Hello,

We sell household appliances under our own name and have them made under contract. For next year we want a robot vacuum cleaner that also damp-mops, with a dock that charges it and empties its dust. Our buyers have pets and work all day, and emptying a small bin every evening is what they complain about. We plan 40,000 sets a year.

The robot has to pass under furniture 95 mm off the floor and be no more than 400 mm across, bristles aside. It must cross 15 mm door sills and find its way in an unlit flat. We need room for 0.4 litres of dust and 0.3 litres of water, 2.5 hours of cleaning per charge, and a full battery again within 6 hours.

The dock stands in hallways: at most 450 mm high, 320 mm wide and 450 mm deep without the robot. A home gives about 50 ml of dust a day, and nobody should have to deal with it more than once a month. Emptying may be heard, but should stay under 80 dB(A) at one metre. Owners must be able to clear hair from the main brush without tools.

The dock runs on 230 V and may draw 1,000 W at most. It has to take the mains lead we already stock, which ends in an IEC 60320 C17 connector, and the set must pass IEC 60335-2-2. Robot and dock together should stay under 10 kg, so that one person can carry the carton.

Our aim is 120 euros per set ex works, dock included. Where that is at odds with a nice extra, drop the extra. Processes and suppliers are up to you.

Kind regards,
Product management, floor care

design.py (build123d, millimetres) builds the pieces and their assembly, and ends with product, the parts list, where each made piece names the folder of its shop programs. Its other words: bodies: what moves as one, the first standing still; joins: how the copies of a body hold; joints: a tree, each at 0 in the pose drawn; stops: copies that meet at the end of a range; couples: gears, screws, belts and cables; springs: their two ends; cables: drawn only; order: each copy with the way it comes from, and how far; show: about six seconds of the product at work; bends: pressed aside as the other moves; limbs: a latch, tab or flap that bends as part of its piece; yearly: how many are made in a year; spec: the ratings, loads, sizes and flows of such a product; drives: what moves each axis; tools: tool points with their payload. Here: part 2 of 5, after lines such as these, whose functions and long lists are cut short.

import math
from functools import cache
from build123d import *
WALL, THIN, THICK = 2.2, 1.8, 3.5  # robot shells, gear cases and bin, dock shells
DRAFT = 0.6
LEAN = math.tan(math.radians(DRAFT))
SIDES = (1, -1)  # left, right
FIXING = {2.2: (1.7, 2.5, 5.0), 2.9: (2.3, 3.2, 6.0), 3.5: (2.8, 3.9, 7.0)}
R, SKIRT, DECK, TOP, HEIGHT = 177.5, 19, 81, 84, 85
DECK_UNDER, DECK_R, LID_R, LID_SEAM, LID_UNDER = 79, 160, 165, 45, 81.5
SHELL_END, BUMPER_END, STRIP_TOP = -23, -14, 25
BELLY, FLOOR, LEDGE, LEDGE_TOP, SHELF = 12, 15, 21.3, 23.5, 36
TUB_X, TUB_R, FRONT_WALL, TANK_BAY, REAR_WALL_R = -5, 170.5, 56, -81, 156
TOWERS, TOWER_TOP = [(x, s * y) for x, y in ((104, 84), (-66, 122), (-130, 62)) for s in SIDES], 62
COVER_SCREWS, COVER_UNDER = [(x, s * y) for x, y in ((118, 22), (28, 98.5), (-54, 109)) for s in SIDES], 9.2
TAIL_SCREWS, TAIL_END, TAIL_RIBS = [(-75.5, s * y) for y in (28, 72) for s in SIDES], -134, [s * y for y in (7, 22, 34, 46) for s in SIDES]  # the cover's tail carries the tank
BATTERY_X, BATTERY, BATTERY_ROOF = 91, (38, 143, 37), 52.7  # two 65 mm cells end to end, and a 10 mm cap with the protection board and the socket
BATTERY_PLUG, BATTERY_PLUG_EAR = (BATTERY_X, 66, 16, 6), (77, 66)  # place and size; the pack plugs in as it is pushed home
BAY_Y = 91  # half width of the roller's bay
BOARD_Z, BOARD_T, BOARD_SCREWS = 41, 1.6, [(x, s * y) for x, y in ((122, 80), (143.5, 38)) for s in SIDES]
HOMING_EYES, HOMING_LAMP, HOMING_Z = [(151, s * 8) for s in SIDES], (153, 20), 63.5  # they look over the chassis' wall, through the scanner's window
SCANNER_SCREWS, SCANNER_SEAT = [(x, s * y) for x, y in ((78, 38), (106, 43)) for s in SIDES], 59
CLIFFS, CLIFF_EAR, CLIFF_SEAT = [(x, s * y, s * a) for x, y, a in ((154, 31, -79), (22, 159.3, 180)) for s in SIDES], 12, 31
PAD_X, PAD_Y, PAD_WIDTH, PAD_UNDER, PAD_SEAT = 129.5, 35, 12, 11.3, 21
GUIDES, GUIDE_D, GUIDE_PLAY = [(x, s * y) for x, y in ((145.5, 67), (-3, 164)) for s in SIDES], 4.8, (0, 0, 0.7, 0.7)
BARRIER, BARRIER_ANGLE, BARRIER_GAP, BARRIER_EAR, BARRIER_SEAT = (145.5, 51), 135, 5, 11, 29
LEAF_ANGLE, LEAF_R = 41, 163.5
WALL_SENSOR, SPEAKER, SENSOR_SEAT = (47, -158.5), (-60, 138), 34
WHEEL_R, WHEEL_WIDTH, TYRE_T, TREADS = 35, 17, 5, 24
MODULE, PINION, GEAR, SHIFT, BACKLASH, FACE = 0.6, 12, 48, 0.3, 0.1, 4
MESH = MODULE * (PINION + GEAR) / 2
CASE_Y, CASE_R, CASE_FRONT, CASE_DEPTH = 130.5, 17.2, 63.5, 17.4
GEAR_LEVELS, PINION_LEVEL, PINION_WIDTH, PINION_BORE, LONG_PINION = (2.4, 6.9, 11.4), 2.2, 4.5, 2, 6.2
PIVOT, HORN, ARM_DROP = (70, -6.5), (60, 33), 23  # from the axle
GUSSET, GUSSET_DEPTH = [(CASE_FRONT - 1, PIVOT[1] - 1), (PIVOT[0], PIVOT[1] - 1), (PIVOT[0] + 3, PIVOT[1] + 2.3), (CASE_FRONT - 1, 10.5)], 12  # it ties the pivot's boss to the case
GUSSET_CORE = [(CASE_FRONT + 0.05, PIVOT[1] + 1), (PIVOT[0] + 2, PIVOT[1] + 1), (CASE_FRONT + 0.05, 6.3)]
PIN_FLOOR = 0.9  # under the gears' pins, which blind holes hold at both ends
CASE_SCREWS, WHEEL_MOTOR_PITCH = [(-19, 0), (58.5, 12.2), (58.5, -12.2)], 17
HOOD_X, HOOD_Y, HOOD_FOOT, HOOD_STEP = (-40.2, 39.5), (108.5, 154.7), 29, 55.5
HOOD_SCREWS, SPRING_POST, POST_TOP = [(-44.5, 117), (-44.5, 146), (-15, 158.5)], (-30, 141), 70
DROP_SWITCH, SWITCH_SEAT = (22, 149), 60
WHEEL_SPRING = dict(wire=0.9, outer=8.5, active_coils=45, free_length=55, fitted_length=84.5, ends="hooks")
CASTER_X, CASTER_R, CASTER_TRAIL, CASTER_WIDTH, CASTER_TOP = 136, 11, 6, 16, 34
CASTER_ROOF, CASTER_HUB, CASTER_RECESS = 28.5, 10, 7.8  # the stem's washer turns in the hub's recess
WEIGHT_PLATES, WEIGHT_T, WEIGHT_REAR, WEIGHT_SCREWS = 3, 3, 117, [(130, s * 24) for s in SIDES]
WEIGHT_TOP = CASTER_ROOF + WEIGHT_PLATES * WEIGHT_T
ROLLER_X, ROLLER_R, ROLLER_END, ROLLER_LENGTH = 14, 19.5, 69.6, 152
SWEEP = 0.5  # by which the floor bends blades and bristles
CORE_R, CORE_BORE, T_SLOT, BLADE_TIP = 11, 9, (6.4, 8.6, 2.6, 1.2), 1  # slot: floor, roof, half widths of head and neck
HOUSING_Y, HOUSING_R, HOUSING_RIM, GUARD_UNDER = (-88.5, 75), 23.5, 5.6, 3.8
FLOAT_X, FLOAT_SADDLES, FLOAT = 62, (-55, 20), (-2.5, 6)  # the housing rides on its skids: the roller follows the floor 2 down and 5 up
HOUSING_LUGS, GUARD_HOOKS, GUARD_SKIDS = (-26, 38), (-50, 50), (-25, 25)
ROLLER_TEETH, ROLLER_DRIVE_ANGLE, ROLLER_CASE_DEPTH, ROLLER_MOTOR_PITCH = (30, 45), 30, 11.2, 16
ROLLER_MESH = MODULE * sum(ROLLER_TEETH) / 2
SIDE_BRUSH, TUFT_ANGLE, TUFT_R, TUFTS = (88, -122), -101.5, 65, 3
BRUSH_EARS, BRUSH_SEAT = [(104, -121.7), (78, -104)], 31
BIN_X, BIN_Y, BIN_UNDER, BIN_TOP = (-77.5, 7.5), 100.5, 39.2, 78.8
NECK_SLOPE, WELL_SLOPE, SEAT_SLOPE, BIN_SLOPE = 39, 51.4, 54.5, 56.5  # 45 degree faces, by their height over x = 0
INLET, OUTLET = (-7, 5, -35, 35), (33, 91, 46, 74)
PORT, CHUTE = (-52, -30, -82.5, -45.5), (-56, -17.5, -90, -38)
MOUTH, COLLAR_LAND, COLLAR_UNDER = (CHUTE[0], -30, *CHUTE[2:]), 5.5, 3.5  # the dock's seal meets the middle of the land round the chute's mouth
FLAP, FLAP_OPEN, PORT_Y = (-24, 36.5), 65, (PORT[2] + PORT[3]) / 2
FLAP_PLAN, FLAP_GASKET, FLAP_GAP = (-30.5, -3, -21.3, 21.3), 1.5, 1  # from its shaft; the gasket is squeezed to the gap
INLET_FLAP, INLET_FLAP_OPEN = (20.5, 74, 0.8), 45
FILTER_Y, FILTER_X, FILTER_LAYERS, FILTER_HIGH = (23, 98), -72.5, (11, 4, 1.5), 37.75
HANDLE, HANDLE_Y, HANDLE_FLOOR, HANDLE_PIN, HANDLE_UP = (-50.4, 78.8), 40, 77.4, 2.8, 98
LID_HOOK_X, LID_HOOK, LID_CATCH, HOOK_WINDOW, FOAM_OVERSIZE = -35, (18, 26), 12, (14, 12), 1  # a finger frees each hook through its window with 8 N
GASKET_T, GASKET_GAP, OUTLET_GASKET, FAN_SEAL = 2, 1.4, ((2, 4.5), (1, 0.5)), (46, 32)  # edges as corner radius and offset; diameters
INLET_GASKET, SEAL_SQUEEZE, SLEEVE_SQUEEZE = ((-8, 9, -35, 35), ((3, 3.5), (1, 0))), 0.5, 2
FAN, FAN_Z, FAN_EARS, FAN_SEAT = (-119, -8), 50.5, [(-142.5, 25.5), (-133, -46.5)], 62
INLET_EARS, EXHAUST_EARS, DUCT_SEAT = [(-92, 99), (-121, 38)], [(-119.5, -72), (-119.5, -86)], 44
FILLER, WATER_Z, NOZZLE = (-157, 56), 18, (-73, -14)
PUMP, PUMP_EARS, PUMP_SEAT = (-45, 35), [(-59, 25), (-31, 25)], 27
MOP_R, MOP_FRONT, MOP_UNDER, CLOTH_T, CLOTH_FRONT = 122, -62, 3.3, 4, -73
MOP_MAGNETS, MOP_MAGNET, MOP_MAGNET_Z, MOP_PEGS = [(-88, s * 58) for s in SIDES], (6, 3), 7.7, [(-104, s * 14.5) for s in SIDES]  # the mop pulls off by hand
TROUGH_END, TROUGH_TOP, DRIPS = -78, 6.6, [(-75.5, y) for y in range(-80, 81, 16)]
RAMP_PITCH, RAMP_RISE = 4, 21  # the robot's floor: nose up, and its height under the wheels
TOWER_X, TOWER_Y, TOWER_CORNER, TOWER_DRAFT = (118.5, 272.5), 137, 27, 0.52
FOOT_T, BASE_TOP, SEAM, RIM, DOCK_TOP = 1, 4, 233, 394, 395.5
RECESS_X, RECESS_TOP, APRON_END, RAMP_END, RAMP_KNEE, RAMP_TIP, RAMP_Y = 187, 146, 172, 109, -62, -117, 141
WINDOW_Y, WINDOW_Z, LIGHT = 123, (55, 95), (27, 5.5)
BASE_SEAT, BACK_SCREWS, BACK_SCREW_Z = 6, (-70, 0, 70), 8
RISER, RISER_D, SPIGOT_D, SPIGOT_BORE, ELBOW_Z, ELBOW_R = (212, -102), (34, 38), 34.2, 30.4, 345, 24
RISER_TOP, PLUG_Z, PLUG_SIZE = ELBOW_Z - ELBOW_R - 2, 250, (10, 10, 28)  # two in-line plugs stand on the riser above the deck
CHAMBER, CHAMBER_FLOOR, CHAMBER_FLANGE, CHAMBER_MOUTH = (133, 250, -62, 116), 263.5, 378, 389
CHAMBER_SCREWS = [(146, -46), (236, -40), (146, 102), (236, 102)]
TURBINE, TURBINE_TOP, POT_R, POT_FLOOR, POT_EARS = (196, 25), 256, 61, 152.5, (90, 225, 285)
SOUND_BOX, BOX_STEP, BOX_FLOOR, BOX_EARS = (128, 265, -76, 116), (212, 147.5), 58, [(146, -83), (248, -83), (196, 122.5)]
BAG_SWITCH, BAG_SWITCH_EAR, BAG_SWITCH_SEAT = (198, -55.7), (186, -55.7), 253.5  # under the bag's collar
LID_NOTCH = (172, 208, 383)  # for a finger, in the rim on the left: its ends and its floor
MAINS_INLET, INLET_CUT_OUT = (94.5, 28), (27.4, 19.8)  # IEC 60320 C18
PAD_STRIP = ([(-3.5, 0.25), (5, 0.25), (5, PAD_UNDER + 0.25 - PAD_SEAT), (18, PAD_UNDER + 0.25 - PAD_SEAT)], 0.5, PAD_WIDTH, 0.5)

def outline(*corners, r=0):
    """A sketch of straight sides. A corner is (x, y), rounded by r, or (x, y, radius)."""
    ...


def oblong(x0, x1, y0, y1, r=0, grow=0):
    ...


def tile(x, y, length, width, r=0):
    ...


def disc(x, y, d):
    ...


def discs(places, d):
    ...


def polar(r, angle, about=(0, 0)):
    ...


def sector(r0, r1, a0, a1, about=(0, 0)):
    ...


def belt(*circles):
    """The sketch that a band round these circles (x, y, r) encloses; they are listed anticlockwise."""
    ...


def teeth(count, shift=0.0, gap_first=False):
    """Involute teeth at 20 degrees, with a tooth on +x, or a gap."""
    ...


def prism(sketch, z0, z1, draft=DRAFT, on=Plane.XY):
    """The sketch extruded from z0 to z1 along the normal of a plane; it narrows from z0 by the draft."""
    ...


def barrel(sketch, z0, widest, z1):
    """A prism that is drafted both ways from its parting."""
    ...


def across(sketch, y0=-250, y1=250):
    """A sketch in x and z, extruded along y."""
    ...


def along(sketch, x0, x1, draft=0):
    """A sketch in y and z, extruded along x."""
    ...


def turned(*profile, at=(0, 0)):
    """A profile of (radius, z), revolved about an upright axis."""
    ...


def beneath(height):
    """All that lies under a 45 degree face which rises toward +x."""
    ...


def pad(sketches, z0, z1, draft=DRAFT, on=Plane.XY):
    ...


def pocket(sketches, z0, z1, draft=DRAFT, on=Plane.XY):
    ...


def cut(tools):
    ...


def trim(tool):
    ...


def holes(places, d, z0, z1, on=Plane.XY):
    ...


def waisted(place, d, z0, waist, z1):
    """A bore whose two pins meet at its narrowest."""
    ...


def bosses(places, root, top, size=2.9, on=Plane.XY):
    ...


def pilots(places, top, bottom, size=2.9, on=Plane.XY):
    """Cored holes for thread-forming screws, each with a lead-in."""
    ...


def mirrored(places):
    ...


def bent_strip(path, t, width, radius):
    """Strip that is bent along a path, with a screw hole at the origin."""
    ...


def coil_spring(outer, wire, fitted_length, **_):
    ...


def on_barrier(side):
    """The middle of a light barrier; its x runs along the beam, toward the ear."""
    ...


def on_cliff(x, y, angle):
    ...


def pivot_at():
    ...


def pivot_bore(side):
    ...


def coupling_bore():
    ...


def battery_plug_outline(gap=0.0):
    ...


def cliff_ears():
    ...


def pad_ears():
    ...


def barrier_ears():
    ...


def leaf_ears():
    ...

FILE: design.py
def make_chassis():
    middle, well_top = (TUB_X, 0), DECK_UNDER
    outer_r = lambda z: TUB_R - (z - LEDGE) * LEAN
    inner_r = lambda z: TUB_R - 2.6 + (z - LEDGE_TOP) * LEAN
    battery = lambda grow: tile(BATTERY_X, 0, BATTERY[0] + 2.2 + 2 * grow, BATTERY[1] + 1.6 + 2 * grow, 1 + grow)
    with BuildPart() as part:
        # the tub, its wall lowered for the scanner's view, the grilles and the wall sensor
        add(turned((0, BELLY), (TUB_R, BELLY), (TUB_R, LEDGE), (outer_r(well_top), well_top - 0.3), (inner_r(well_top), well_top - 0.3), (inner_r(LEDGE_TOP), LEDGE_TOP),
                   (151.8, LEDGE_TOP), (145.8, FLOOR), (0, FLOOR), at=middle))
        pocket(oblong(20, 200, -200, 200), HEIGHT, FRONT_WALL)
        pocket(oblong(-200, -30, -200, 200), HEIGHT, STRIP_TOP)
        pocket(oblong(19, 52, -200, -150), HEIGHT, SENSOR_SEAT)
        # the mask on the wall: each homing receiver sees past it only to its own side
        add(prism(sector(inner_r(FRONT_WALL) + 0.1, outer_r(FRONT_WALL) - 0.1, -5, 5, middle), FRONT_WALL, HOMING_Z + 4, 0.55) & prism(tile(TUB_R, 0, 40, 2 * HOMING_EYES[0][1]), FRONT_WALL, HOMING_Z + 4))
        # the shelf over the tank
        add(prism(disc(*middle, 2 * TUB_R - 0.6), BELLY, SHELF) & prism(oblong(-200, TANK_BAY + 2.6, -200, 200), BELLY, SHELF))
        pad(sector(REAR_WALL_R - 2.4, REAR_WALL_R, 121.5, 238.5), SHELF, well_top)
        pad(oblong(-112.5, -84, -47.5, -45.5), SHELF, FAN_Z + 1.5)  # sill under the fan's outlet
        pad(oblong(TANK_BAY - 1.55, TANK_BAY, OUTLET[0] - 4, OUTLET[1] + 4), SHELF, OUTLET[2] - 4.5)  # sill under the duct's gasket
        # housings of the bin, the roller, the battery, the caster and the wheels
        pad(oblong(TANK_BAY - 0.5, 11, -BIN_Y - 4.1, BIN_Y + 4.1, 6), BELLY, well_top)
        pad(oblong(11.6, 71, -BAY_Y - WALL, BAY_Y + WALL), BELLY, 30)
        pad(battery(WALL), BELLY, BATTERY_ROOF)
        pad(disc(CASTER_X, 0, 44.4), BELLY, CASTER_ROOF)
        pad(oblong(BATTERY_X + 21, CASTER_X - 15, -9, 9), BELLY, CASTER_ROOF)
        pad(disc(CASTER_X, 0, CASTER_HUB), CASTER_ROOF, WEIGHT_TOP)
        pad([oblong(HOOD_X[0], 36, s * HOOD_Y[0], s * HOOD_Y[1], 3) for s in SIDES], BELLY, HOOD_FOOT)
        # screw towers and bosses
        pad(discs(TOWERS[:4], 11.6), BELLY, TOWER_TOP)
        pad(discs(TOWERS[4:], 11.1), SHELF, TOWER_TOP)
        seats = [(COVER_SCREWS, BELLY + 10), (cliff_ears(), CLIFF_SEAT), (pad_ears(), PAD_SEAT), (mirrored(HOOD_SCREWS), HOOD_FOOT), (GUIDES, LEDGE_TOP + 3),
                 (barrier_ears(), BARRIER_SEAT), (BRUSH_EARS, BRUSH_SEAT), ([WALL_SENSOR, SPEAKER], SENSOR_SEAT)]
        tall = [(BOARD_SCREWS, BOARD_Z), (leaf_ears(), FRONT_WALL)]
        for places, top in seats + tall:
            bosses(places, BELLY, top)
        pad([Pos(*middle) * Rot(0, 0, s * LEAF_ANGLE) * oblong(LEAF_R, TUB_R - 1.2, -2.4, 2.4) for s in SIDES], LEDGE_TOP, FRONT_WALL)
        floor_ribs = [(112, 152, 44, 44), (104, 135, 81, 81), (104, 104, 84, 122), (-66, -66, 103, 155)]
        pad([oblong(x0, x1, s * y0, s * y1, grow=0.75) for x0, x1, y0, y1 in floor_ribs for s in SIDES], FLOOR, LEDGE_TOP)
        bosses(WEIGHT_SCREWS, BELLY, CASTER_ROOF)
        bosses(FAN_EARS, SHELF, FAN_SEAT)
        bosses(INLET_EARS + EXHAUST_EARS, SHELF, DUCT_SEAT)
        bosses(SCANNER_SCREWS + [BATTERY_PLUG_EAR], BATTERY_ROOF, SCANNER_SEAT)
        # the bin's well, with a sloping front, and the room under it
        cut(prism(oblong(*BIN_X, -BIN_Y, BIN_Y, 4, grow=1.6), well_top, BIN_UNDER - 0.2) - beneath(SEAT_SLOPE))
        under_well = prism(oblong(TANK_BAY + WALL, 11.2, -BIN_Y - 1.9, BIN_Y + 1.9), BELLY - 1, 70)
        ceiling = BIN_UNDER - 0.2 - WALL
        cut(under_well & across(outline((-100, 0), (20, 0), (20, 20 + WELL_SLOPE), (ceiling - WELL_SLOPE, ceiling), (-100, ceiling))))
        pocket(oblong(5, 68.4, -BAY_Y, BAY_Y), BELLY - 1, 31)
        pad(oblong(*CHUTE, 3, grow=2), ceiling, BELLY)
        pocket(oblong(*CHUTE, 1, grow=0.1), BIN_UNDER, BELLY)
        pocket(oblong(*INLET, 1), 70, 40)
        pocket(oblong(-84, -76, *OUTLET[:2]), HEIGHT, OUTLET[2])
        pocket(oblong(5, 14, -26, 26), HEIGHT, 74.5, 0)
        bosses(PUMP_EARS, ceiling, PUMP_SEAT)
        bosses(TAIL_SCREWS, ceiling, BELLY)
        pad([oblong(TANK_BAY + 1, x, y - 0.9, y + 0.9) for x, y in TAIL_SCREWS], ceiling, BELLY)
        pad(tile(9.4, 55, 2, 12), 62.3, 47.75)  # upper stop of the roller housing
        # saddles of the roller housing
        pad([oblong(FLOAT_X - 5, 70, y - 1.75, y + 1.75) for y in FLOAT_SADDLES], BELLY, ROLLER_R + 4.6)
        slot = outline((FLOAT_X - 2.5, BELLY - 1), (FLOAT_X + 2.5, BELLY - 1), (FLOAT_X + 2.4, ROLLER_R + 2.4, 2.35), (FLOAT_X - 2.4, ROLLER_R + 2.4, 2.35))
        cut([across(slot, y - 3, y + 3) for y in FLOAT_SADDLES])
        # openings from below
        pocket(battery(0), BELLY - 1, BATTERY_ROOF - WALL)
        pocket(battery_plug_outline(0.15), BATTERY_ROOF, BATTERY_ROOF - WALL, 0)
        pocket(disc(CASTER_X, 0, 40), BELLY - 1, 26.3)
        pocket(disc(CASTER_X, 0, 6.2), 26.3, CASTER_TOP)
        pocket(disc(CASTER_X, 0, CASTER_RECESS), WEIGHT_TOP, CASTER_TOP)
        x0, y0, y1 = HOOD_X[0] + WALL, HOOD_Y[0] + WALL, HOOD_Y[1] - WALL
        pocket([outline((x0, s * y0), (40, s * y0), (40, s * (CASE_Y - 1)), (66, s * (CASE_Y - 1)), (66, s * y1), (x0, s * y1), r=0.8) for s in SIDES], BELLY - 1, HOOD_FOOT + 1)
        pad([oblong(66.2, 75, s * y0, s * y1) for s in SIDES for y0, y1 in ((113, 117), (143.7, 149))], BELLY, pivot_at()[1] + 4)
        pocket(discs(TOWERS[:4], 7.6), BELLY - 1, TOWER_TOP - 2)
        pocket(discs(TOWERS[4:], 7.1), SHELF - 3, TOWER_TOP - 2)
        holes(TOWERS, FIXING[2.9][1], TOWER_TOP, TOWER_TOP - 2)
        pocket(oblong(-200, TANK_BAY, -200, 200), BELLY - 1, SHELF - 2)
        pocket(oblong(-200, TANK_BAY - 1, -200, 200) - disc(0, 0, 2 * REAR_WALL_R + 0.2), SHELF - 3, SHELF, 0)
        cut(turned((147.6, BELLY - 1), (153, LEDGE), (190, LEDGE), (190, BELLY - 1), at=middle))  # chamfer for sills
        pad(discs(GUIDES, GUIDE_D), LEDGE, SKIRT - 0.2, 0)
        pocket([on_cliff(*place) * tile(0, 0, 16.4, 8.4, 1) for place in CLIFFS], LEDGE, LEDGE_TOP, 0)
        pocket([oblong(PAD_X - 7.4, PAD_X + 7.2, s * PAD_Y - 6.5, s * PAD_Y + 6.5, 0.5) for s in SIDES], FLOOR + 4, BELLY)
        pocket([on_barrier(s) * oblong(-2.6, 2.6, s * -5.9, s * 2) for s in SIDES], LEDGE, LEDGE_TOP, 0)
        pocket(disc(*SIDE_BRUSH, 12), LEDGE_TOP + 1, BELLY)
        # pilot holes; tall bosses are cored from below
        pilots(COVER_SCREWS, BELLY, BELLY + 8.5)
        pocket(discs(TAIL_SCREWS, 3.6), BIN_UNDER, BELLY + 9)
        pilots(TAIL_SCREWS, BELLY, BELLY + 9.1)
        pilots(GUIDES, SKIRT - 0.2, LEDGE_TOP + 3.1)
        pilots(pad_ears(), PAD_SEAT, FLOOR - 0.8)
        pilots(WEIGHT_SCREWS, CASTER_ROOF, FLOOR + 2)
        for places, top in (seats[1], seats[3], *seats[5:]):
            pilots(places, top, top - 8.5)
        for places, top, root in [(*t, BELLY) for t in tall] + [(FAN_EARS, FAN_SEAT, SHELF - 2)]:
            pocket(discs(places, 4), root, top - 9)
            pilots(places, top, top - 9.1)
        pilots(INLET_EARS + EXHAUST_EARS, DUCT_SEAT, SHELF - 0.5)
        pilots(SCANNER_SCREWS, SCANNER_SEAT, BATTERY_ROOF - 0.8)
        pilots([BATTERY_PLUG_EAR], SCANNER_SEAT, BATTERY_ROOF - WALL - 0.1)
        pilots(PUMP_EARS, PUMP_SEAT, ceiling)
        cut([pivot_bore(1), pivot_bore(-1), coupling_bore()])
    return part.part


def make_bottom_cover():
    """It closes the battery bay and the roller's saddles, and its ribbed tail carries the tank."""
    x0, x1, y0, y1 = MOUTH
    land, stop = x1 + COLLAR_LAND, ROLLER_R - 1 + (FLOAT_X - 52.3) * math.tan(math.radians(FLOAT[0]))
    with BuildPart() as part:
        half = [(122.5, 17), (122.5, 27, 3), (114, 27), (114, 75, 3), (71, 75), (71, 105, 4), (-46, 105), (-48, 114, 4), (-60, 114, 4), (TAIL_END, 50, 30)]
        pad(outline((114, -17), (114, 17), *half, *[(x, -y, *r) for x, y, *r in half[::-1]]), COVER_UNDER, BELLY, 0)
        pocket(oblong(-15, 52, -BAY_Y, BAY_Y, 2), COVER_UNDER, BELLY, 0)
        # the collar of the chute; its front slopes, to ride over sills
        slope = across(outline((-70, COLLAR_UNDER), (land, COLLAR_UNDER), (CHUTE[1] + 2, COVER_UNDER), (-70, COVER_UNDER)))
        add(prism(oblong(*CHUTE, 4, grow=COLLAR_LAND), COVER_UNDER, COLLAR_UNDER) & slope)
        cut(prism(oblong(*CHUTE, 1), BELLY, COLLAR_UNDER) & across(outline((-70, COLLAR_UNDER), (x1, COLLAR_UNDER), (CHUTE[1], BELLY), (-70, BELLY))))
        coring = oblong(x0 - 3.7, CHUTE[1] - 1, y0 - 3.7, y1 + 3.7, 1) - oblong(x0 - 1.9, 0, y0 - 1.9, y1 + 1.9, 0.5)
        cut(prism(coring, BELLY, COLLAR_UNDER + 2.2) - Pos(0, 0, 2.5) * across(outline((land, COLLAR_UNDER - 1), (CHUTE[1] + 2, COLLAR_UNDER - 1), (CHUTE[1] + 2, COVER_UNDER), (land, COLLAR_UNDER))))
        pad([tile(FLOAT_X, y, 4.4, 3) for y in FLOAT_SADDLES], BELLY, ROLLER_R - 2.4)
        pad([tile(53.2, y, 1.8, 10) for y in (-30, 0)], BELLY, stop)  # lower stops of the roller housing
        # ribs under the tail, which lie in the mop plate, and their counterparts ahead of the screws
        low, clear = MOP_UNDER + THIN + 0.3, TROUGH_TOP + 0.2
        for y in TAIL_RIBS:
            end = 4 - math.sqrt(MOP_R**2 - y**2)
            rib = outline((-66, BELLY), (-69, clear), (TROUGH_END - 1.6, clear), (TROUGH_END - 2.6, low), (end + 10, low), (end, COVER_UNDER - 1), (end, BELLY))
            add(across(rib) & prism(tile(-100, y, 100, 2), COVER_UNDER, low))
        pad([oblong(TANK_BAY + 2.6, -20, y - 1, y + 1) for y in TAIL_RIBS if y > y1 + 6], BELLY, BELLY + 3, 0)
        # seats of the mop's magnets and pegs
        pad(discs(MOP_MAGNETS, MOP_MAGNET[0] + 2.6), COVER_UNDER, MOP_MAGNET_Z, 0)
        holes(MOP_MAGNETS, MOP_MAGNET[0] + 0.05, MOP_MAGNET_Z, MOP_MAGNET_Z + MOP_MAGNET[1])
        holes(MOP_PEGS + [NOZZLE], 4.4, COVER_UNDER, BELLY)
        holes(COVER_SCREWS + TAIL_SCREWS, FIXING[2.9][1], COVER_UNDER, BELLY)
    return part.part


def make_charging_pad():
    return bent_strip(*PAD_STRIP)


def counterweight_corners():
    """It steps back round the board's bosses and the light barriers."""
    half = [(WEIGHT_REAR, 75), (133, 75), (133, 53), (139, 47), (139, 33), (148, 31)]
    return [(x, y, WEIGHT_T) for x, y in half + [(x, -y) for x, y in half[::-1]]]


def counterweight_holes():
    """Diameter and place; the caster's hub locates the stack."""
    return [(CASTER_HUB + 0.2, CASTER_X, 0)] + [(FIXING[2.9][1] + 0.3, *p) for p in WEIGHT_SCREWS]


def make_counterweight():
    with BuildPart() as part:
        pad(outline(*counterweight_corners()), 0, WEIGHT_T, 0)
        for d, *place in counterweight_holes():
            holes([place], d, 0, WEIGHT_T)
    return part.part


def main_board_corners():
    half = [(116, 97), (129, 97), (146, 70), (155, 45), (160, 18)]
    return half + [(x, -y) for x, y in half[::-1]]


def make_main_board():
    with BuildPart() as part:
        pad(outline(*main_board_corners()), 0, BOARD_T, 0)
        holes(BOARD_SCREWS, FIXING[2.9][1], 0, BOARD_T)
    return part.part


# ================================================================ robot: wheel modules
def case_outline(inset=0.0):
    r = CASE_R - inset
    return outline((-r, -r, r), (CASE_FRONT - inset, -r, 9 - inset), (CASE_FRONT - inset, r, 9 - inset), (-r, r, r))


def horn_outline():
    return belt((49, 12, 5), (58, 12, 5), (*HORN, 5))


def wheel_motor_holes():
    return [(3 * MESH, s * WHEEL_MOTOR_PITCH / 2) for s in SIDES]


def gear_case(left):
    """The swing arm: the axle at the origin, the motor on +x, the gears above the floor."""
    pins = [(MESH, 0), (2 * MESH, 0)]
    with BuildPart() as part:
        pad(case_outline(), 0, CASE_DEPTH)
        pad(horn_outline() - case_outline(1), 0, 2.5, 0)
        pad(disc(*HORN, 5), 2.5, CASE_DEPTH)
        pad(outline(*GUSSET), 0, GUSSET_DEPTH)
        add(barrel(disc(*PIVOT, 8.4), -13.2, 0, 12.9))
        pocket(outline(*GUSSET_CORE, r=0.7) - disc(*PIVOT, 8.6), GUSSET_DEPTH, THIN)
        pocket(case_outline(1.55), CASE_DEPTH, THIN)
        bosses(CASE_SCREWS, 0, CASE_DEPTH, 2.2)
        pad(disc(0, 0, 14.6), 0, -6.2)
        for pin, level in zip(pins, GEAR_LEVELS[1::-1]):
            pad(disc(*pin, 5.4), THIN, level - 0.1)
        cut(turned((0, THIN), (5.7, THIN), (5.46, 0), (5.46, -5), (0, -5)))  # seat of the 685 bearing; its shoulder keeps the wheel in
        holes([(0, 0)], 9.2, -5, -6.2)
        holes(pins, 2.02, PIN_FLOOR, CASE_DEPTH)
        holes([(3 * MESH, 0)], 9.2, 0, THIN)
        holes(wheel_motor_holes(), 3.2, 0, THIN)
        waisted(PIVOT, 4.06, -14, 0, 14)
        waisted(HORN, 2.25, 0, 9, CASE_DEPTH)
        pocket(discs(CASE_SCREWS, 2.4), 0, CASE_DEPTH - 7)
        pilots(CASE_SCREWS, CASE_DEPTH, CASE_DEPTH - 7.1, 2.2)
        if left:
            mirror(about=Plane.XZ, mode=Mode.REPLACE)
    return part.part


def gear_cover(left):
    top = CASE_DEPTH + THIN
    with BuildPart() as part:
        pad([case_outline(0.2), horn_outline(), disc(*CASE_SCREWS[0], 5.4)], CASE_DEPTH, top, 0)
        pad(disc(2 * MESH, 0, 5.4), CASE_DEPTH, GEAR_LEVELS[0] + FACE + LONG_PINION + 0.2)
        pad(disc(*HORN, 2.3), CASE_DEPTH, CASE_DEPTH - 2.5, 0)
        pad(discs([(MESH, 0), (2 * MESH, 0)], 4.6), top, top + 0.8, 0)
        holes([(MESH, 0), (2 * MESH, 0)], 2.05, 0, PIN_FLOOR + 18.1)
        holes([(0, 0)], 8.2, CASE_DEPTH, top)
        holes(CASE_SCREWS, FIXING[2.2][1], CASE_DEPTH, top)
        if left:
            mirror(about=Plane.XZ, mode=Mode.REPLACE)
    return part.part


def wheel_hood(left):
    """Its step stops the arm going up, and its front edge stops the horn going down."""
    (x0, x1), (y0, y1) = HOOD_X, HOOD_Y
    with BuildPart() as part:
        pad(oblong(x0, x1, y0, y1, 3), HOOD_FOOT, HOOD_STEP)
        add(prism(oblong(x0 + 0.4, x1 - 0.4, y0 + 0.4, CASE_Y + 3, 2.6), HOOD_STEP, 75) & across(outline((-50, 0), (50, 0), (50, 50), (22, 74.5), (-22, 74.5), (-50, 50))))
        pad([belt((x, y, 3.6), (max(x, x0 + 1), min(y, y1 - 1), 3.61)) for x, y in HOOD_SCREWS], HOOD_FOOT, HOOD_FOOT + 2, 0)
        pocket(oblong(x0, x1, y0, y1, 1, grow=-2), HOOD_FOOT, HOOD_STEP - 2)
        cut(prism(oblong(x0 + 2.4, x1 - 2.4, y0 + 2.4, CASE_Y + 1, 0.6), HOOD_STEP - 2, 73) & across(outline((-50, 0), (50, 0), (50, 47.3), (21.2, 72.5), (-21.2, 72.5), (-50, 47.3))))
        pocket(oblong(30, 50, CASE_Y - 1, y1 - 2.2), HOOD_FOOT, HOOD_STEP - 2.1)
        pad(oblong(-1, 1, CASE_Y + 2, y1 - 3), HOOD_STEP - 2, WHEEL_R + CASE_R, 0)
        bosses([SPRING_POST], HOOD_STEP, POST_TOP)
        x, y = SPRING_POST
        add(across(outline((x + 2, HOOD_STEP), (x + 14, HOOD_STEP), (x + 3.6, HOOD_STEP + 7.5), (x + 2, HOOD_STEP + 7.5))) & prism(tile(x, y, 40, 1.4), HOOD_STEP, POST_TOP))  # gusset
        bosses([DROP_SWITCH], HOOD_STEP, SWITCH_SEAT, 2.2)
        pilots([SPRING_POST], POST_TOP, HOOD_STEP)
        pilots([DROP_SWITCH], SWITCH_SEAT, HOOD_STEP - 2.1, 2.2)
        holes(HOOD_SCREWS, FIXING[2.9][1], HOOD_FOOT, HOOD_FOOT + 2)
        if not left:
            mirror(about=Plane.XZ, mode=Mode.REPLACE)
    return part.part


def make_left_gear_case():
    return gear_case(True)


def make_right_gear_case():
    return gear_case(False)


def make_left_gear_cover():
    return gear_cover(True)


def make_right_gear_cover():
    return gear_cover(False)


def make_left_wheel_hood():
    return wheel_hood(True)


def make_right_wheel_hood():
    return wheel_hood(False)


def make_motor_pinion():
    with BuildPart() as part:
        pad(teeth(PINION, SHIFT), 0, PINION_WIDTH, 0)
        holes([(0, 0)], PINION_BORE, 0, PINION_WIDTH)
    return part.part


def make_cluster_gear():
    with BuildPart() as part:
        pad(teeth(GEAR, -SHIFT, True), 0, FACE, 0)
        pad(teeth(PINION, SHIFT), FACE, FACE + LONG_PINION, 0)
        pocket(disc(0, 0, 23.4) - disc(0, 0, 7), 0, 2, 0)
        holes([(0, 0)], 2.12, 0, FACE + LONG_PINION)
    return part.part


def make_axle_gear():
    width = CASE_DEPTH - 0.4 - GEAR_LEVELS[2]
    with BuildPart() as part:
        pad(teeth(GEAR, -SHIFT, True), 0, width, 0)
        pad(disc(0, 0, 8), width, width + 2.2, 0)
        for face, floor in ((0, 1.8), (width, width - 1.8)):
            pocket(disc(0, 0, 23.4) - disc(0, 0, 9), face, floor, 0)
        pocket(tile(0, 0, 3.96, 3.96), 0, width, 0)
    return part.part


# The axle from the wheel to the gear: (size, from, to) of the square, the bearing's seat, the body and the square
AXLE = ((3.5, -15, -5), (5, -5, 0), (5.8, 0, GEAR_LEVELS[2]), (4, GEAR_LEVELS[2], CASE_DEPTH - 0.6))
AXLE_THREAD, AXLE_DRILL = (2, 4.5), (1.6, 5.5)  # diameter and depth, for the wheel's screw
HUB_END = 1.5


def make_axle():
    with BuildPart() as part:
        for k, (size, z0, z1) in enumerate(AXLE):
            pad(disc(0, 0, size) if k in (1, 2) else tile(0, 0, size, size), z0, z1, 0)
        for d, depth in (AXLE_THREAD, AXLE_DRILL):
            holes([(0, 0)], d, AXLE[0][1], AXLE[0][1] + depth)
    return part.part


def wheel_rim():
    return barrel(disc(0, 0, 2 * (WHEEL_R - TYRE_T)), -WHEEL_WIDTH / 2, 0, WHEEL_WIDTH / 2)


def make_wheel_hub():
    """About its middle plane; its open side overlaps the bearing's boss, to keep hair out."""
    half, r = WHEEL_WIDTH / 2, WHEEL_R - TYRE_T - 2
    with BuildPart() as part:
        add(wheel_rim())
        pocket(disc(0, 0, 2 * r), half, -2.5, 1)
        pocket(disc(0, 0, 2 * r), -half, -4.5, 1)
        add(barrel(disc(0, 0, 8.4), -7, -3.5, 3.5))
        pad(disc(0, 0, 6.6), 3.5, 4.5, 0)
        pad(disc(0, 0, 19) - disc(0, 0, 15.8), -2.5, half - 0.5, 1)
        pad([Rot(0, 0, a) * oblong(9, r + 0.5, -0.7, 0.7) for a in range(0, 360, 60)], -2.5, 4, 1)
        square = tile(0, 0, AXLE[0][0] - 0.08, AXLE[0][0] - 0.08)
        cut([prism(square, HUB_END - 7, -2.7, 0), prism(square, -2.7, 4.5, -DRAFT)])
        holes([(0, 0)], AXLE_THREAD[0] + 0.2, -7, HUB_END - 7)
    return part.part


def make_tyre():
    """Two rows of staggered blocks."""
    with BuildPart() as part:
        for s in SIDES:
            grooves = [Rot(0, 0, 360 * (k + 0.25 + s / 4) / TREADS + 3.75) * tile(WHEEL_R, 0, 4, 3.2) for k in range(TREADS)]
            pad(disc(0, 0, 2 * WHEEL_R) - grooves, 0, s * WHEEL_WIDTH / 2)
        cut(wheel_rim())
    return part.part


def caster_bore():
    return across(disc(-CASTER_TRAIL, CASTER_R, 2.96), -15, 15)


def make_wheel_spring():
    return coil_spring(**WHEEL_SPRING)


def make_caster_fork():
    """Its cheeks slope at the front, as skids that lift the nose on to a sill."""
    gap = CASTER_WIDTH / 2 + 0.3
    with BuildPart() as part:
        pad(disc(0, 0, 37), 24, 26, 0)
        pad(disc(0, 0, 10), 26, 26.3, 0)
        pad(disc(0, 0, 6), 26.3, CASTER_TOP + 0.2)
        cheek = across(outline((-15, 25), (-10.5, 3, 4), (-1, 3, 4), (15, 18.5), (15, 25)))
        add([prism(oblong(-14, 14.8, s * gap, s * (gap + 2.6)), 24, 2) & cheek for s in SIDES])
        pilots([(0, 0)], CASTER_TOP + 0.2, 23.9)
        cut(caster_bore())
    return part.part


def make_caster_roller():
    half = CASTER_WIDTH / 2
    with BuildPart() as part:
        add(turned((1.65, -half), (CASTER_R - 0.8, -half, 1), (CASTER_R, 0), (CASTER_R - 0.8, half, 1), (1.65, half), (1.56, 0)))
        for s in SIDES:
            pocket(disc(0, 0, 16.6) - disc(0, 0, 6.6), s * half, s * 1)
    return part.part


# ================================================================ robot: brushes
def arch(r, low, lean):
    x, z = ROLLER_X, ROLLER_R
    return outline((x - r - lean, low), (x + r + lean, low), (x + r, z), (x + r, z + r, r), (x - r, z + r, r), (x - r, z))


def housing_lugs():
    return [(ROLLER_X + x, ROLLER_R) for x in HOUSING_LUGS]


def lug_pilots():
    return [across(disc(*lug, FIXING[2.9][0]), HOUSING_Y[1] - 8, HOUSING_Y[1] + 1) for lug in housing_lugs()]


def bearing_slot(gap=0.0):
    x, z, r, low = ROLLER_X, ROLLER_R, 5 + gap, HOUSING_RIM + (-0.5 if gap else 0.1)
    return outline((x - r - 0.15, low), (x + r + 0.15, low), (x + r, z + r, r - 0.1), (x - r, z + r, r - 0.1))


def make_roller_housing():
    (y0, y1), z, rear = HOUSING_Y, ROLLER_R, ROLLER_X - HOUSING_R
    with BuildPart() as part:
        add(across(arch(HOUSING_R, HOUSING_RIM, -0.15), y0 - 1, y1))
        trim(barrel(oblong(-50, 100, y0, 100), 0, z, 50))
        add(prism(oblong(*INLET, 2, grow=2), z, 50) & beneath(NECK_SLOPE))
        pad([oblong(ROLLER_X, FLOAT_X + 3.5, -70, y1)] + [oblong(rear - 1.5, ROLLER_X, y - 6, y + 6) for y in GUARD_HOOKS] + [oblong(rear - 2, ROLLER_X, y1 - 10, y1)], z - 1, z + 1, 0)
        pocket([oblong(FLOAT_X - 6, 70, y - 2, y + 2) for y in FLOAT_SADDLES], z - 1, z + 1, 0)
        add([across(disc(FLOAT_X, z, 4.5), y - 7, y + 7) for y in FLOAT_SADDLES] + [across(disc(*lug, 6), y1 - 10, y1) for lug in housing_lugs()])
        cut(across(arch(HOUSING_R - 2, 0, 0.21), y0, y1 + 1) & prism(oblong(-50, 100, y0 + 1.8, 100), 0, 50))
        pocket(oblong(*INLET, 1), z, 50)
        pocket([oblong(37.7, 39.9, y - 4.4, y + 4.4) for y in GUARD_HOOKS], z - 1, z + 1, 0)
        cut([across(bearing_slot(0.05), y0 - 1, y0 + 3)] + lug_pilots())
    return part.part


def make_roller_guard():
    """A frame with a ramp for sills and two skids, clipped on by four hooks: the rear barbs are square, and the front ones slope to let go under a pull."""
    (y0, y1), catch = HOUSING_Y, ROLLER_R + 1.05
    with BuildPart() as part:
        add(across(outline((-13.2, GUARD_UNDER), (41.8, GUARD_UNDER), (51.4, 9.4), (51.4, 11.2), (41.8, HOUSING_RIM), (-13.2, HOUSING_RIM)), y0, y1 - 0.3))
        pocket(oblong(ROLLER_X - 16, ROLLER_X + 16, y0 + 5, y1 - 4, 2), GUARD_UNDER, HOUSING_RIM, 0)
        pad([oblong(ROLLER_X + s * 20, ROLLER_X + s * 21.5, -30, 30) for s in SIDES], HOUSING_RIM, HOUSING_RIM + 2, 0)
        skid = outline((-13, GUARD_UNDER), (-9, 0, 2), (-6.2, 0, 2), (-2.2, GUARD_UNDER))
        add([across(skid) & prism(tile(0, y, 40, 2.2), GUARD_UNDER, 0) for y in GUARD_SKIDS])
        for x, slope in ((-11.1, 0), (39.8, 0.4)):
            hook = outline((x - 1.6, HOUSING_RIM), (x - 0.16, HOUSING_RIM), (x, catch - slope / 8), (x + 0.7, catch + slope * 7 / 8), (x + 0.7, catch + 0.8), (x - 0.4, catch + 3.3), (x - 1.4, catch + 3.3))
            add([across(hook) & prism(tile(x, y, 9, 8), HOUSING_RIM, 30) for y in GUARD_HOOKS])
            pocket([oblong(x - 0.16, x + 1.4, y - 4, y + 4) for y in GUARD_HOOKS], GUARD_UNDER, HOUSING_RIM, 0)
    return part.part


def make_roller_bearing():
    """Its axis is z, which points into the roller."""
    with BuildPart() as part:
        pad(Rot(0, 0, 180) * Pos(-ROLLER_X, -ROLLER_R) * bearing_slot(), 0, 2.3, 0)
        pad(disc(0, 0, 14), 2.3, 3.8, 0)
        pocket(disc(0, 0, 4.2), 3.8, 0)
    return part.part


def roller_section():
    """A tube with a square bore and four T-slots."""
    floor, roof, wide, neck = T_SLOT
    slots = [Rot(0, 0, a) * (oblong(floor, roof, -wide, wide) + oblong(floor, CORE_R + 1, -neck, neck)) for a in range(0, 360, 90)]
    return (disc(0, 0, 2 * CORE_R) - slots - tile(0, 0, CORE_BORE, CORE_BORE)).face()


def blade_corners(tip):
    floor, roof, wide, neck = (round(size + play, 2) for size, play in zip(T_SLOT, (0.05, -0.05, -0.1, -0.1)))
    half = [(ROLLER_R + SWEEP, tip / 2), (roof, neck), (roof, wide), (floor, wide)]
    return half + [(x, -y) for x, y in half[::-1]]


def make_roller_core():
    with BuildPart() as part:
        pad(roller_section(), 0, ROLLER_LENGTH, 0)
    return part.part


def make_roller_blade():
    with BuildPart() as part:
        pad(outline(*blade_corners(BLADE_TIP)), 0, ROLLER_LENGTH, 0)
    return part.part


def roller_cap():
    """The flange on z = 0, and the square plug under it."""
    plug = tile(0, 0, CORE_BORE + 0.08, CORE_BORE + 0.08)
    add([prism(disc(0, 0, 25), 0, 2, 0), prism(plug, 0, -3, 0), prism(plug, -3, -9)])


def make_roller_drive_cap():
    """Its socket flares, so that the roller tilts out of the housing once the guard is off."""
    socket = tile(0, 0, 5.65, 5.65)
    with BuildPart() as part:
        roller_cap()
        pad(disc(0, 0, 13), 2, 4.2, 0)
        cut([prism(socket, 0.4, -2, 0), prism(socket, 0.4, 4.2, -10)])
        pocket(tile(0, 0, 5.4, 5.4), -9, -4)
    return part.part


def make_roller_idle_cap():
    with BuildPart() as part:
        roller_cap()
        pad(disc(0, 0, 4), 2, 6)
        pocket(tile(0, 0, 5.4, 5.4), -9, 0)
    return part.part


def roller_case_screws():
    return [polar(x, ROLLER_DRIVE_ANGLE) for x in HOUSING_LUGS]


def roller_motor_holes():
    return [(ROLLER_MESH + MESH, s * ROLLER_MOTOR_PITCH / 2) for s in SIDES]


def roller_case_outline(inset=0.0):
    return belt((0, 0, 16.2 - inset), (ROLLER_MESH, 0, 17 - inset)) + belt((ROLLER_MESH, 0, 17 - inset), (ROLLER_MESH + MESH, 0, 13.5 - inset))


def roller_case_plate():
    return roller_case_outline() + [belt((x, y, 3.5), (x * 0.7, y * 0.5, 6)) for x, y in roller_case_screws()]

def make_roller_gear_case():
    """The roller's axis at the origin, the motor on +x."""
    with BuildPart() as part:
        pad(roller_case_plate() + (disc(0, 0, 2 * HOUSING_R) & Rot(0, 0, ROLLER_DRIVE_ANGLE) * oblong(-30, 30, -30, ROLLER_R - HOUSING_RIM)), 0, THIN, 0)
        rear, (x, y) = roller_case_screws()
        pad([roller_case_outline(0.1), disc(*rear, 6.6), belt((x, y, 3.3), (x, y - 5, 3.31))], THIN, ROLLER_CASE_DEPTH, 1)
        pocket(roller_case_outline(1.7), ROLLER_CASE_DEPTH, THIN, 1)
        pad(disc(0, 0, 12), THIN, GEAR_LEVELS[1] - 0.1)
        pad(disc(ROLLER_MESH, 0, 5.4), THIN, GEAR_LEVELS[0] - 0.1, 0)
        pocket(disc(0, 0, 8.2), GEAR_LEVELS[1], 0)
        holes([(ROLLER_MESH, 0)], 2.02, PIN_FLOOR, ROLLER_CASE_DEPTH)
        holes([(ROLLER_MESH + MESH, 0)], 10.1, 0, THIN)
        holes(roller_motor_holes(), 2.7, 0, THIN)
        pocket(discs(roller_case_screws(), FIXING[2.9][1] + 0.2), ROLLER_CASE_DEPTH, 0)
    return part.part


def make_roller_gear_cover():
    top = ROLLER_CASE_DEPTH + THIN
    with BuildPart() as part:
        pad(roller_case_plate(), ROLLER_CASE_DEPTH, top, 0)
        holes([(0, 0)], 4.2, ROLLER_CASE_DEPTH, top)
        pad(disc(ROLLER_MESH, 0, 4.6), top, top + 1, 0)
        holes([(ROLLER_MESH, 0)], 2.05, ROLLER_CASE_DEPTH, PIN_FLOOR + 12.1)
        holes(roller_case_screws(), FIXING[2.9][1], ROLLER_CASE_DEPTH, top)
    return part.part


def make_roller_cluster_gear():
    with BuildPart() as part:
        pad(teeth(GEAR, -SHIFT, True), 0, FACE, 0)
        pad(teeth(ROLLER_TEETH[0]), FACE, 2 * FACE + 0.6, 0)
        pocket(disc(0, 0, 13.4) - disc(0, 0, 5.6), 2 * FACE + 0.6, 2)
        holes([(0, 0)], 2.12, 0, 2 * FACE + 0.6)
    return part.part


def make_roller_gear():
    """Its journal ends in the square that drives the roller."""
    level = GEAR_LEVELS[1]
    with BuildPart() as part:
        pad(teeth(ROLLER_TEETH[1], 0, True), 0, FACE, 0)
        pad(disc(0, 0, 4), FACE, FACE + 2, 0)
        pocket(disc(0, 0, 21.6) - disc(0, 0, 8), FACE, 2, 0)
        pad(disc(0, 0, 8), 0, -level)
        pad(Rot(0, 0, 45 + ROLLER_DRIVE_ANGLE) * tile(0, 0, 5.5, 5.5), -level, -level - 7)
        pocket(disc(0, 0, 3), -level - 7, 0.5)
    return part.part


def d_shaft(d):
    return disc(0, 0, d) & oblong(-d, d / 2 - 0.6, -d, d)


def make_side_brush_hub():
    """Three arms that hold the tufts; it sits on the gearmotor's flat."""
    arms = [Rot(0, 0, 360 * k / TUFTS) for k in range(TUFTS)]
    with BuildPart() as part:
        pad([disc(0, 0, 25) + [a * oblong(0, 22, -3.2, 3.2, 1) for a in arms]], 6.2, 11.2)
        pad(disc(0, 0, 9.6), 11.2, 19)
        pocket([a * oblong(6, 23, -1.64, 1.64) for a in arms], 6.2, 9.6)
        pocket([a * sector(6, 11, 35, 85) for a in arms], 6.2, 9.6)
        pocket(d_shaft(6.2), 19, 11)
        holes([(0, 0)], 6.4, 6.2, 9)
        holes([(0, 0)], 3.2, 9, 11)
    return part.part


# ================================================================ robot: bin and ducts
def flap_bore(d):
    return across(disc(*FLAP, d), PORT_Y - 25, PORT_Y + 25)


def bin_outlet():
    return along(oblong(*OUTLET, 3), BIN_X[0] - 1, BIN_X[0] + 2.4)


def hook_window(side):
    return across(tile(LID_HOOK_X, BIN_TOP - LID_CATCH - HOOK_WINDOW[1] / 2, *HOOK_WINDOW, 0.5), side * (BIN_Y - 2.3), side * (BIN_Y + 1))


def catch_bay(grow):
    return oblong(-2 - grow, 20, -20 - grow, 20 + grow, 1 + grow)


def make_bin():
    floor, (y0, y1), front = BIN_UNDER + THIN, FILTER_Y, FILTER_X + sum(FILTER_LAYERS)
    with BuildPart() as part:
        pad(oblong(*BIN_X, -BIN_Y, BIN_Y, 4), BIN_TOP, BIN_UNDER)
        cut(beneath(BIN_SLOPE))
        cut(prism(oblong(*BIN_X, -BIN_Y, BIN_Y, 2.2, grow=-THIN), BIN_TOP, floor) - beneath(BIN_SLOPE + 2.5))
        pocket(oblong(4, 20, -21.9, 21.9), BIN_TOP, 73)
        # rails of the filters, openings and the flap's lugs
        rails = [oblong(BIN_X[0] + 1, front + 2, y0 - 2, y0), oblong(front, front + 2, y0 - 2, y0 + 4), oblong(front, front + 2, y1 - 4, y1 + 1.5)]
        pad(rails + [oblong(BIN_X[0] + 1, FILTER_X, y, y + 2) for y in (y0 + 3, y1 - 5)], floor, BIN_TOP)
        pocket(oblong(*INLET, 1), 70, 40)
        pocket(oblong(*PORT, 2), BIN_UNDER, floor, 0)
        pad([tile(FLAP[0], PORT_Y + s * (FLAP_PLAN[3] + 1.3), 6, 2) for s in SIDES], BIN_UNDER, FLAP[1] - 2.8)
        cut([flap_bore(1.96), bin_outlet(), hook_window(1), hook_window(-1)])
    return part.part


def make_bin_lid():
    top = BIN_TOP + 2
    recess = lambda grow: oblong(-52, -29, -46, 46, 1.5 + grow, grow) + oblong(-31, -21, -26, 26, 3 + grow, grow)
    notch = lambda grow: oblong(-73.5, -66, -18, 18, 2 + grow, grow)
    with BuildPart() as part:
        plan = oblong(*BIN_X, -BIN_Y, BIN_Y, 4)
        pad(plan, BIN_TOP, top, 0)
        lip = oblong(*BIN_X, -BIN_Y, BIN_Y, 2, grow=-THIN - 0.15) - oblong(*BIN_X, -BIN_Y, BIN_Y, 0.8, grow=-THIN - 1.35)
        pad(lip - oblong(-90, -50, FILTER_Y[0] - 3, 110), BIN_TOP, BIN_TOP - 2.5, 0)
        pad(recess(THIN), BIN_TOP, HANDLE_FLOOR - THIN)
        pad([notch(THIN), catch_bay(THIN) & plan], BIN_TOP, 73)
        pocket(recess(0), top, HANDLE_FLOOR)
        pocket([notch(0), catch_bay(0)], top, 73 + THIN)
        # tongues for the welds of the keepers and of the catch
        pad([tile(HANDLE[0] + 7.9, s * (HANDLE_Y + 2.6), 9.6, 1.8) for s in SIDES], HANDLE_FLOOR, HANDLE_FLOOR + 1.2, 0)
        pad([oblong(-1, 1.5, s * 16.2, s * 17.4) for s in SIDES], 73 + THIN, 74.2 + THIN, 0)
        for s in SIDES:  # snap hooks, whose blades close their windows
            (wide, long), y, z = LID_HOOK, BIN_Y - THIN - 0.15, BIN_TOP - LID_CATCH - 0.05
            pad(oblong(LID_HOOK_X - wide / 2, LID_HOOK_X + wide / 2, s * (y - 1.75), s * y), BIN_TOP, BIN_TOP - long)
            barb = outline(*[(s * a, b) for a, b in ((y - 0.5, z), (y + 0.65, z), (y + 0.65, z - 0.5), (y - 0.5, z - 3))])
            add(along(barb, LID_HOOK_X - 6, LID_HOOK_X + 6))
    return part.part


def make_bin_handle():
    """About its pivot, folded flat."""
    with BuildPart() as part:
        add(across(oblong(-1.3, 20, -1.3, 1.3, 1.29), -HANDLE_Y, HANDLE_Y))
        trim(prism(oblong(-5, 20.5, -HANDLE_Y - 1, HANDLE_Y + 1, 5), -2, 2, 0))
        add(across(disc(0, 0, HANDLE_PIN), -HANDLE_Y - 4.5, HANDLE_Y + 4.5))
        pocket(oblong(3, 16.5, 5 - HANDLE_Y, HANDLE_Y - 5, 3), 1.4, 0.2, 0)
        pocket([tile(9.75, s * 30, 9, 2, 0.9) for s in SIDES], 0.2, -1.4, 0)  # a slot near each end
    return part.part


def make_handle_keeper():
    """A bridge over the handle's pin."""
    eye_top = HANDLE_PIN + 0.15
    with BuildPart() as part:
        pad(oblong(-1.4, 14, -2.2, 2.2, 0.5), 0, 4.05)
        cut(across(outline((-2, -1), (eye_top - HANDLE_PIN / 2, -1), (eye_top - HANDLE_PIN / 2, eye_top, HANDLE_PIN / 2), (-2, eye_top))))
        pocket(oblong(3, 12.8, -1, 1), 0, 2.8, 0)
    return part.part


def make_bin_catch():
    """A bar that springs back under the thumb; its barb lies under the deck."""
    low = 73 + THIN
    with BuildPart() as part:
        pad(oblong(3.3, 4.5, -19, 19), low + 0.3, DECK - 0.3)
        pad([oblong(-1.5, 4.5, s * 17.5, s * 19) for s in SIDES], low, DECK - 0.3)
        add(across(outline((4, low + 0.3), (8.1, low + 0.3), (9.3, low + 1.5), (9.3, low + 1.8), (4, low + 1.8)), -9, 9))
    return part.part


def make_emptying_flap():
    """About its shaft, shut; the tails of its knuckles stop it when it is open, and the inner two keep the spring in place"""
    half, seat = FLAP_PLAN[3], BIN_UNDER - FLAP[1]
    beside_spring = FLAP_SPRING["coils"] * FLAP_SPRING["pitch"] / 2 + 1
    top, tail = seat - FLAP_GAP, seat / math.sin(math.radians(FLAP_OPEN))
    with BuildPart() as part:
        pad(oblong(*FLAP_PLAN, 1), top - 1.6, top, 0)
        knuckle = outline((-5, top - 1.6), (-2.2, -2.2), (1, -2.2), (tail, -1), (tail, 0), (1, 2.2), (-1.5, 2.2), (-3, top), (-5, top))
        add([across(knuckle, s * y, s * (y + wide)) for s in SIDES for y, wide in ((half - 3, 3), (beside_spring, 1.2))])
        cut(across(disc(0, 0, 2.2)))
    return part.part


def flap_opening():
    return PORT[0] - FLAP[0], PORT[1] - FLAP[0], PORT[2] - PORT_Y, PORT[3] - PORT_Y


def make_flap_gasket():
    with BuildPart() as part:
        pad(oblong(*FLAP_PLAN, 1), 0, FLAP_GASKET, 0)
        pocket(oblong(*flap_opening(), 2), 0, FLAP_GASKET, 0)
    return part.part


def make_inlet_flap():
    """It lies on the bin's sloping floor and lifts in the fan's air. About the foot of the front wall, to which its root is glued"""
    long, wide, t = INLET_FLAP
    with BuildPart() as part:
        pad(oblong(-long, 0, -wide / 2, wide / 2), 0, t, 0)
        add(across(Rot(0, 0, 45 - DRAFT) * oblong(0, 6, 0, t), -wide / 2, wide / 2))
        pocket(oblong(-3, -1.5, -wide, wide), t, t / 2, 0)  # its hinge
    return part.part


# It shuts the flap with 16 N mm, six times what the dirt on it weighs; the dock's suction gives over 100
FLAP_SPRING = dict(wire=0.7, r=1.6, coils=16, pitch=0.8, legs=(16, 4.5), angles=(5, 51))


def flap_spring_path():
    _, r, coils, pitch, legs, angles = FLAP_SPRING.values()
    coil = Rot(0, 0, -90 - angles[0]) * Edge.make_helix(pitch, pitch * (coils + sum(angles) / 360), r)
    lead_in, lead_out = (Vector((coil % end).X, (coil % end).Y).normalized() for end in (0, 1))
    return Wire([Edge.make_line(coil @ 0 - lead_in * legs[0], coil @ 0), coil, Edge.make_line(coil @ 1, coil @ 1 + lead_out * legs[1])])


def make_flap_spring():
    """A torsion spring about z: one leg bears on the flap, the other on the bin."""
    path = flap_spring_path()
    with BuildPart() as part:
        add(Solid.sweep(Face(Wire.make_circle(FLAP_SPRING["wire"] / 2, Plane(path @ 0, z_dir=path % 0))), path, is_frenet=True))
    return part.part


def filter_corners(grow=0.0):
    y0, y1, low = FILTER_Y[0] + 0.2 - grow, FILTER_Y[1] - 0.2 + grow, BIN_UNDER + THIN
    return [(y0, low), (y1, low), (y1, low + FILTER_HIGH + grow / 2), (y0, low + FILTER_HIGH + grow / 2)]


def make_foam_filter():
    # cut large, so that no air passes round it
    with BuildPart() as part:
        pad(outline(*filter_corners(FOAM_OVERSIZE), r=1), 0, FILTER_LAYERS[1], 0)
    return part.part


def make_outlet_gasket():
    with BuildPart() as part:
        pad(oblong(*OUTLET, *OUTLET_GASKET[0]), 0, GASKET_T, 0)
        pocket(oblong(*OUTLET, *OUTLET_GASKET[1]), 0, GASKET_T, 0)
    return part.part


def make_inlet_gasket():
    opening, (outside, inside) = INLET_GASKET
    with BuildPart() as part:
        pad(oblong(*opening, *outside), 0, GASKET_T, 0)
        pocket(oblong(*opening, *inside), 0, GASKET_T, 0)
    return part.part


def on_slope(height):
    """The middle of the inlet on one of the 45 degree faces; z points up and back."""
    x = (INLET[0] + INLET[1]) / 2
    return Pos(x, 0, x + height) * Rot(0, -45, 0)


def make_inlet_sleeve():
    """It stands on the housing's neck, and its flared lip presses under the bin's well over the housing's whole float"""
    rise, half = (WELL_SLOPE - NECK_SLOPE) / math.sqrt(2), (INLET[1] - INLET[0]) / math.sqrt(2)

    def funnel(foot, lip, front):
        low = oblong(-half, front, *INLET[2:], 0.5 + foot, foot)
        high = oblong(rise - half - 3.5, rise + front, *INLET[2:], lip - 1.2, lip)
        return Solid.make_loft([low.outer_wire(), (Pos(0, 0, rise + SLEEVE_SQUEEZE) * high).outer_wire()], ruled=True)

    with BuildPart() as part:
        add(funnel(1.6, 3.4, half + 0.5))
        cut(funnel(0.5, 2.5, half))
    return part.part


def duct_ears(places, toward):
    pad([belt((x, y, 3.6), (x + dx, y + dy, 3.61)) for (x, y), (dx, dy) in zip(places, toward)], DUCT_SEAT, DUCT_SEAT + 2, 0)
    holes(places, FIXING[2.9][1], DUCT_SEAT, DUCT_SEAT + 2)


def make_fan_inlet_duct():
    """From the filter's window down and across, to the eye under the fan"""
    roof, top = FAN_Z - GASKET_GAP, DECK_UNDER - 0.2
    riser = lambda inset: oblong(-108 + inset, -70, OUTLET[0] - 3 + inset, OUTLET[1] + 3 - inset, 4 - inset)
    plenum = lambda inset: belt((*FAN, 27 - inset), (-96, 42, 13 - inset))
    with BuildPart() as part:
        pad(riser(0), SHELF, top)
        pad(plenum(0), SHELF, roof)
        duct_ears(INLET_EARS, [(0, -6), (7, -4)])
        pocket(riser(THIN), SHELF, top - THIN)
        pocket(plenum(THIN), SHELF, roof - THIN)
        pocket(oblong(TANK_BAY - 0.25 - GASKET_GAP, -60, 0, 110), SHELF, HEIGHT)
        holes([FAN], FAN_SEAL[1], roof - THIN, roof)
    return part.part


def make_fan_seal():
    with BuildPart() as part:
        pad(disc(0, 0, FAN_SEAL[0]), 0, GASKET_T, 0)
        holes([(0, 0)], FAN_SEAL[1], 0, GASKET_T)
    return part.part


def make_exhaust_duct():
    """From the fan round the bin's corner, toward the right grille"""
    top = 77
    plan = lambda t: outline((-115 + t, -43.5 - t), (-115 + t, -97 + t / 2, 10 - t), (-82 - t, -130 + 2.4 * t, 2.5 - t), (-82 - t, -43.5 - t))
    with BuildPart() as part:
        pad(plan(0), SHELF, top)
        duct_ears(EXHAUST_EARS, [(5, 0)] * 2)
        pocket(plan(THIN), SHELF, top - THIN)
        pocket([oblong(-113, -84, -47, -40), oblong(-86, -78, -123, -105)], SHELF, top - THIN - 0.1)
    return part.part


# ================================================================ dock
def tower_plan(z, inset=0.0):
    inset += (z - BASE_TOP) * math.tan(math.radians(TOWER_DRAFT))
    return oblong(*TOWER_X, -TOWER_Y, TOWER_Y, TOWER_CORNER - inset, -inset)


def tower(z0, z1, inset=0.0):
    return prism(tower_plan(z0, inset), z0, z1, TOWER_DRAFT)


def ramp_z(x):
    return RAMP_RISE + x * math.tan(math.radians(RAMP_PITCH))


def recess(grow=0.0):
    """The opening for the robot's nose."""
    return across(outline((60, RECESS_TOP + 13 + grow), (RECESS_X + grow, RECESS_TOP - 15 + grow, 14 + grow), (RECESS_X + grow, 45.5, 13), (APRON_END, 44), (APRON_END, BASE_TOP - 1), (60, BASE_TOP - 1)))


def back_openings():
    """Exhaust slots, vents of the power module, the mains inlet and the screw holes"""
    slots = [tile(y, z, 3.5, high, 1.7) for y in range(-56, 57, 8) for z, high in ((95, 60), (34, 32))]
    shapes = slots + [tile(*MAINS_INLET, *INLET_CUT_OUT, 2)] + [disc(y, BACK_SCREW_Z, FIXING[3.5][1]) for y in BACK_SCREWS]
    return [along(s, TOWER_X[1] - 6, TOWER_X[1] + 1) for s in shapes]


def pot_ears():
    return [polar(POT_R + 8, a, TURBINE) for a in POT_EARS]


def make_lower_shell():
    under = SEAM - THICK
    with BuildPart() as part:
        add(tower(BASE_TOP, SEAM))
        chamfer(part.edges().group_by(Axis.Z)[-1], 0.4)
        cut([tower(BASE_TOP, under, THICK), recess()])
        # the deck: spigot for the upper shell, seats of the motor pot and the bag chamber
        spigot = prism(tower_plan(SEAM, THICK + 0.2), SEAM, SEAM + 5) - prism(tower_plan(SEAM, THICK + 2.2), SEAM + 5, SEAM)
        add(spigot - prism(tile(TOWER_X[0], 0, 30, LIGHT[0] + 12), SEAM + 6, SEAM))
        bosses(CHAMBER_SCREWS, SEAM, CHAMBER_FLOOR, 3.5)
        bosses(pot_ears(), under, under - 7, 3.5)
        pocket(discs(CHAMBER_SCREWS, 4.4), under, CHAMBER_FLOOR - 9)
        pilots(CHAMBER_SCREWS, CHAMBER_FLOOR, CHAMBER_FLOOR - 9.1, 3.5)
        pilots(pot_ears(), SEAM, under - 7.1, 3.5)
        pocket([disc(*TURBINE, 2 * POT_R + 1.6), disc(*RISER, RISER_D[1] + 0.8) + tile(*RISER, RISER_D[1] + 2 * PLUG_SIZE[0] + 4, PLUG_SIZE[1] + 3, 2)], under, SEAM)
        bosses([BAG_SWITCH_EAR], SEAM, BAG_SWITCH_SEAT)
        pocket(disc(*BAG_SWITCH_EAR, 3.6), under, BAG_SWITCH_SEAT - 9)
        pilots([BAG_SWITCH_EAR], BAG_SWITCH_SEAT, BAG_SWITCH_SEAT - 9.1)
        bosses(BOX_EARS, SEAM, SEAM + 7, 3.5)
        pilots(BOX_EARS, under, SEAM + 7.1, 3.5)
        cut(back_openings())
    return part.part


def make_upper_shell():
    ledge = CHAMBER_FLANGE - THICK
    with BuildPart() as part:
        add(tower(SEAM, RIM))
        fillet(part.edges().group_by(Axis.Z)[-1], 1.5)
        cut(tower(SEAM, ledge, THICK))
        pocket(tower_plan(RIM, THICK - 0.3), RIM, CHAMBER_FLANGE)
        pocket(tower_plan(ledge, 9), ledge, CHAMBER_FLANGE)
        cut(along(light_outline(0.05), TOWER_X[0], TOWER_X[0] + 10))
        x0, x1, floor = LID_NOTCH
        cut(across(outline((x0 - 3, RIM + 1), (x0, floor, 5), (x1, floor, 5), (x1 + 3, RIM + 1)), TOWER_Y - 10, TOWER_Y))
    return part.part


def light_outline(grow=0.0):
    half, top = LIGHT[0] / 2 + grow, SEAM + LIGHT[1] + grow
    return outline((-half - 0.1, SEAM), (half + 0.1, SEAM), (half, top, 2), (-half, top, 2))


def make_light_bar():
    """Its z runs into the tower, from the front face."""
    with BuildPart() as part:
        pad(light_outline(), THICK + 0.1, 0)
        pad(oblong(-LIGHT[0] / 2 - 3, LIGHT[0] / 2 + 3, SEAM, SEAM + LIGHT[1] + 2.5), THICK + 0.1, THICK + 1.5, 0)
        pad(oblong(-3, 3, SEAM, SEAM + 6), THICK + 1.5, THICK + 4.4)
        holes([(0, SEAM + 3)], 3.1, THICK + 4.4, THICK - 0.2)  # seat of a 3 mm LED
    return part.part
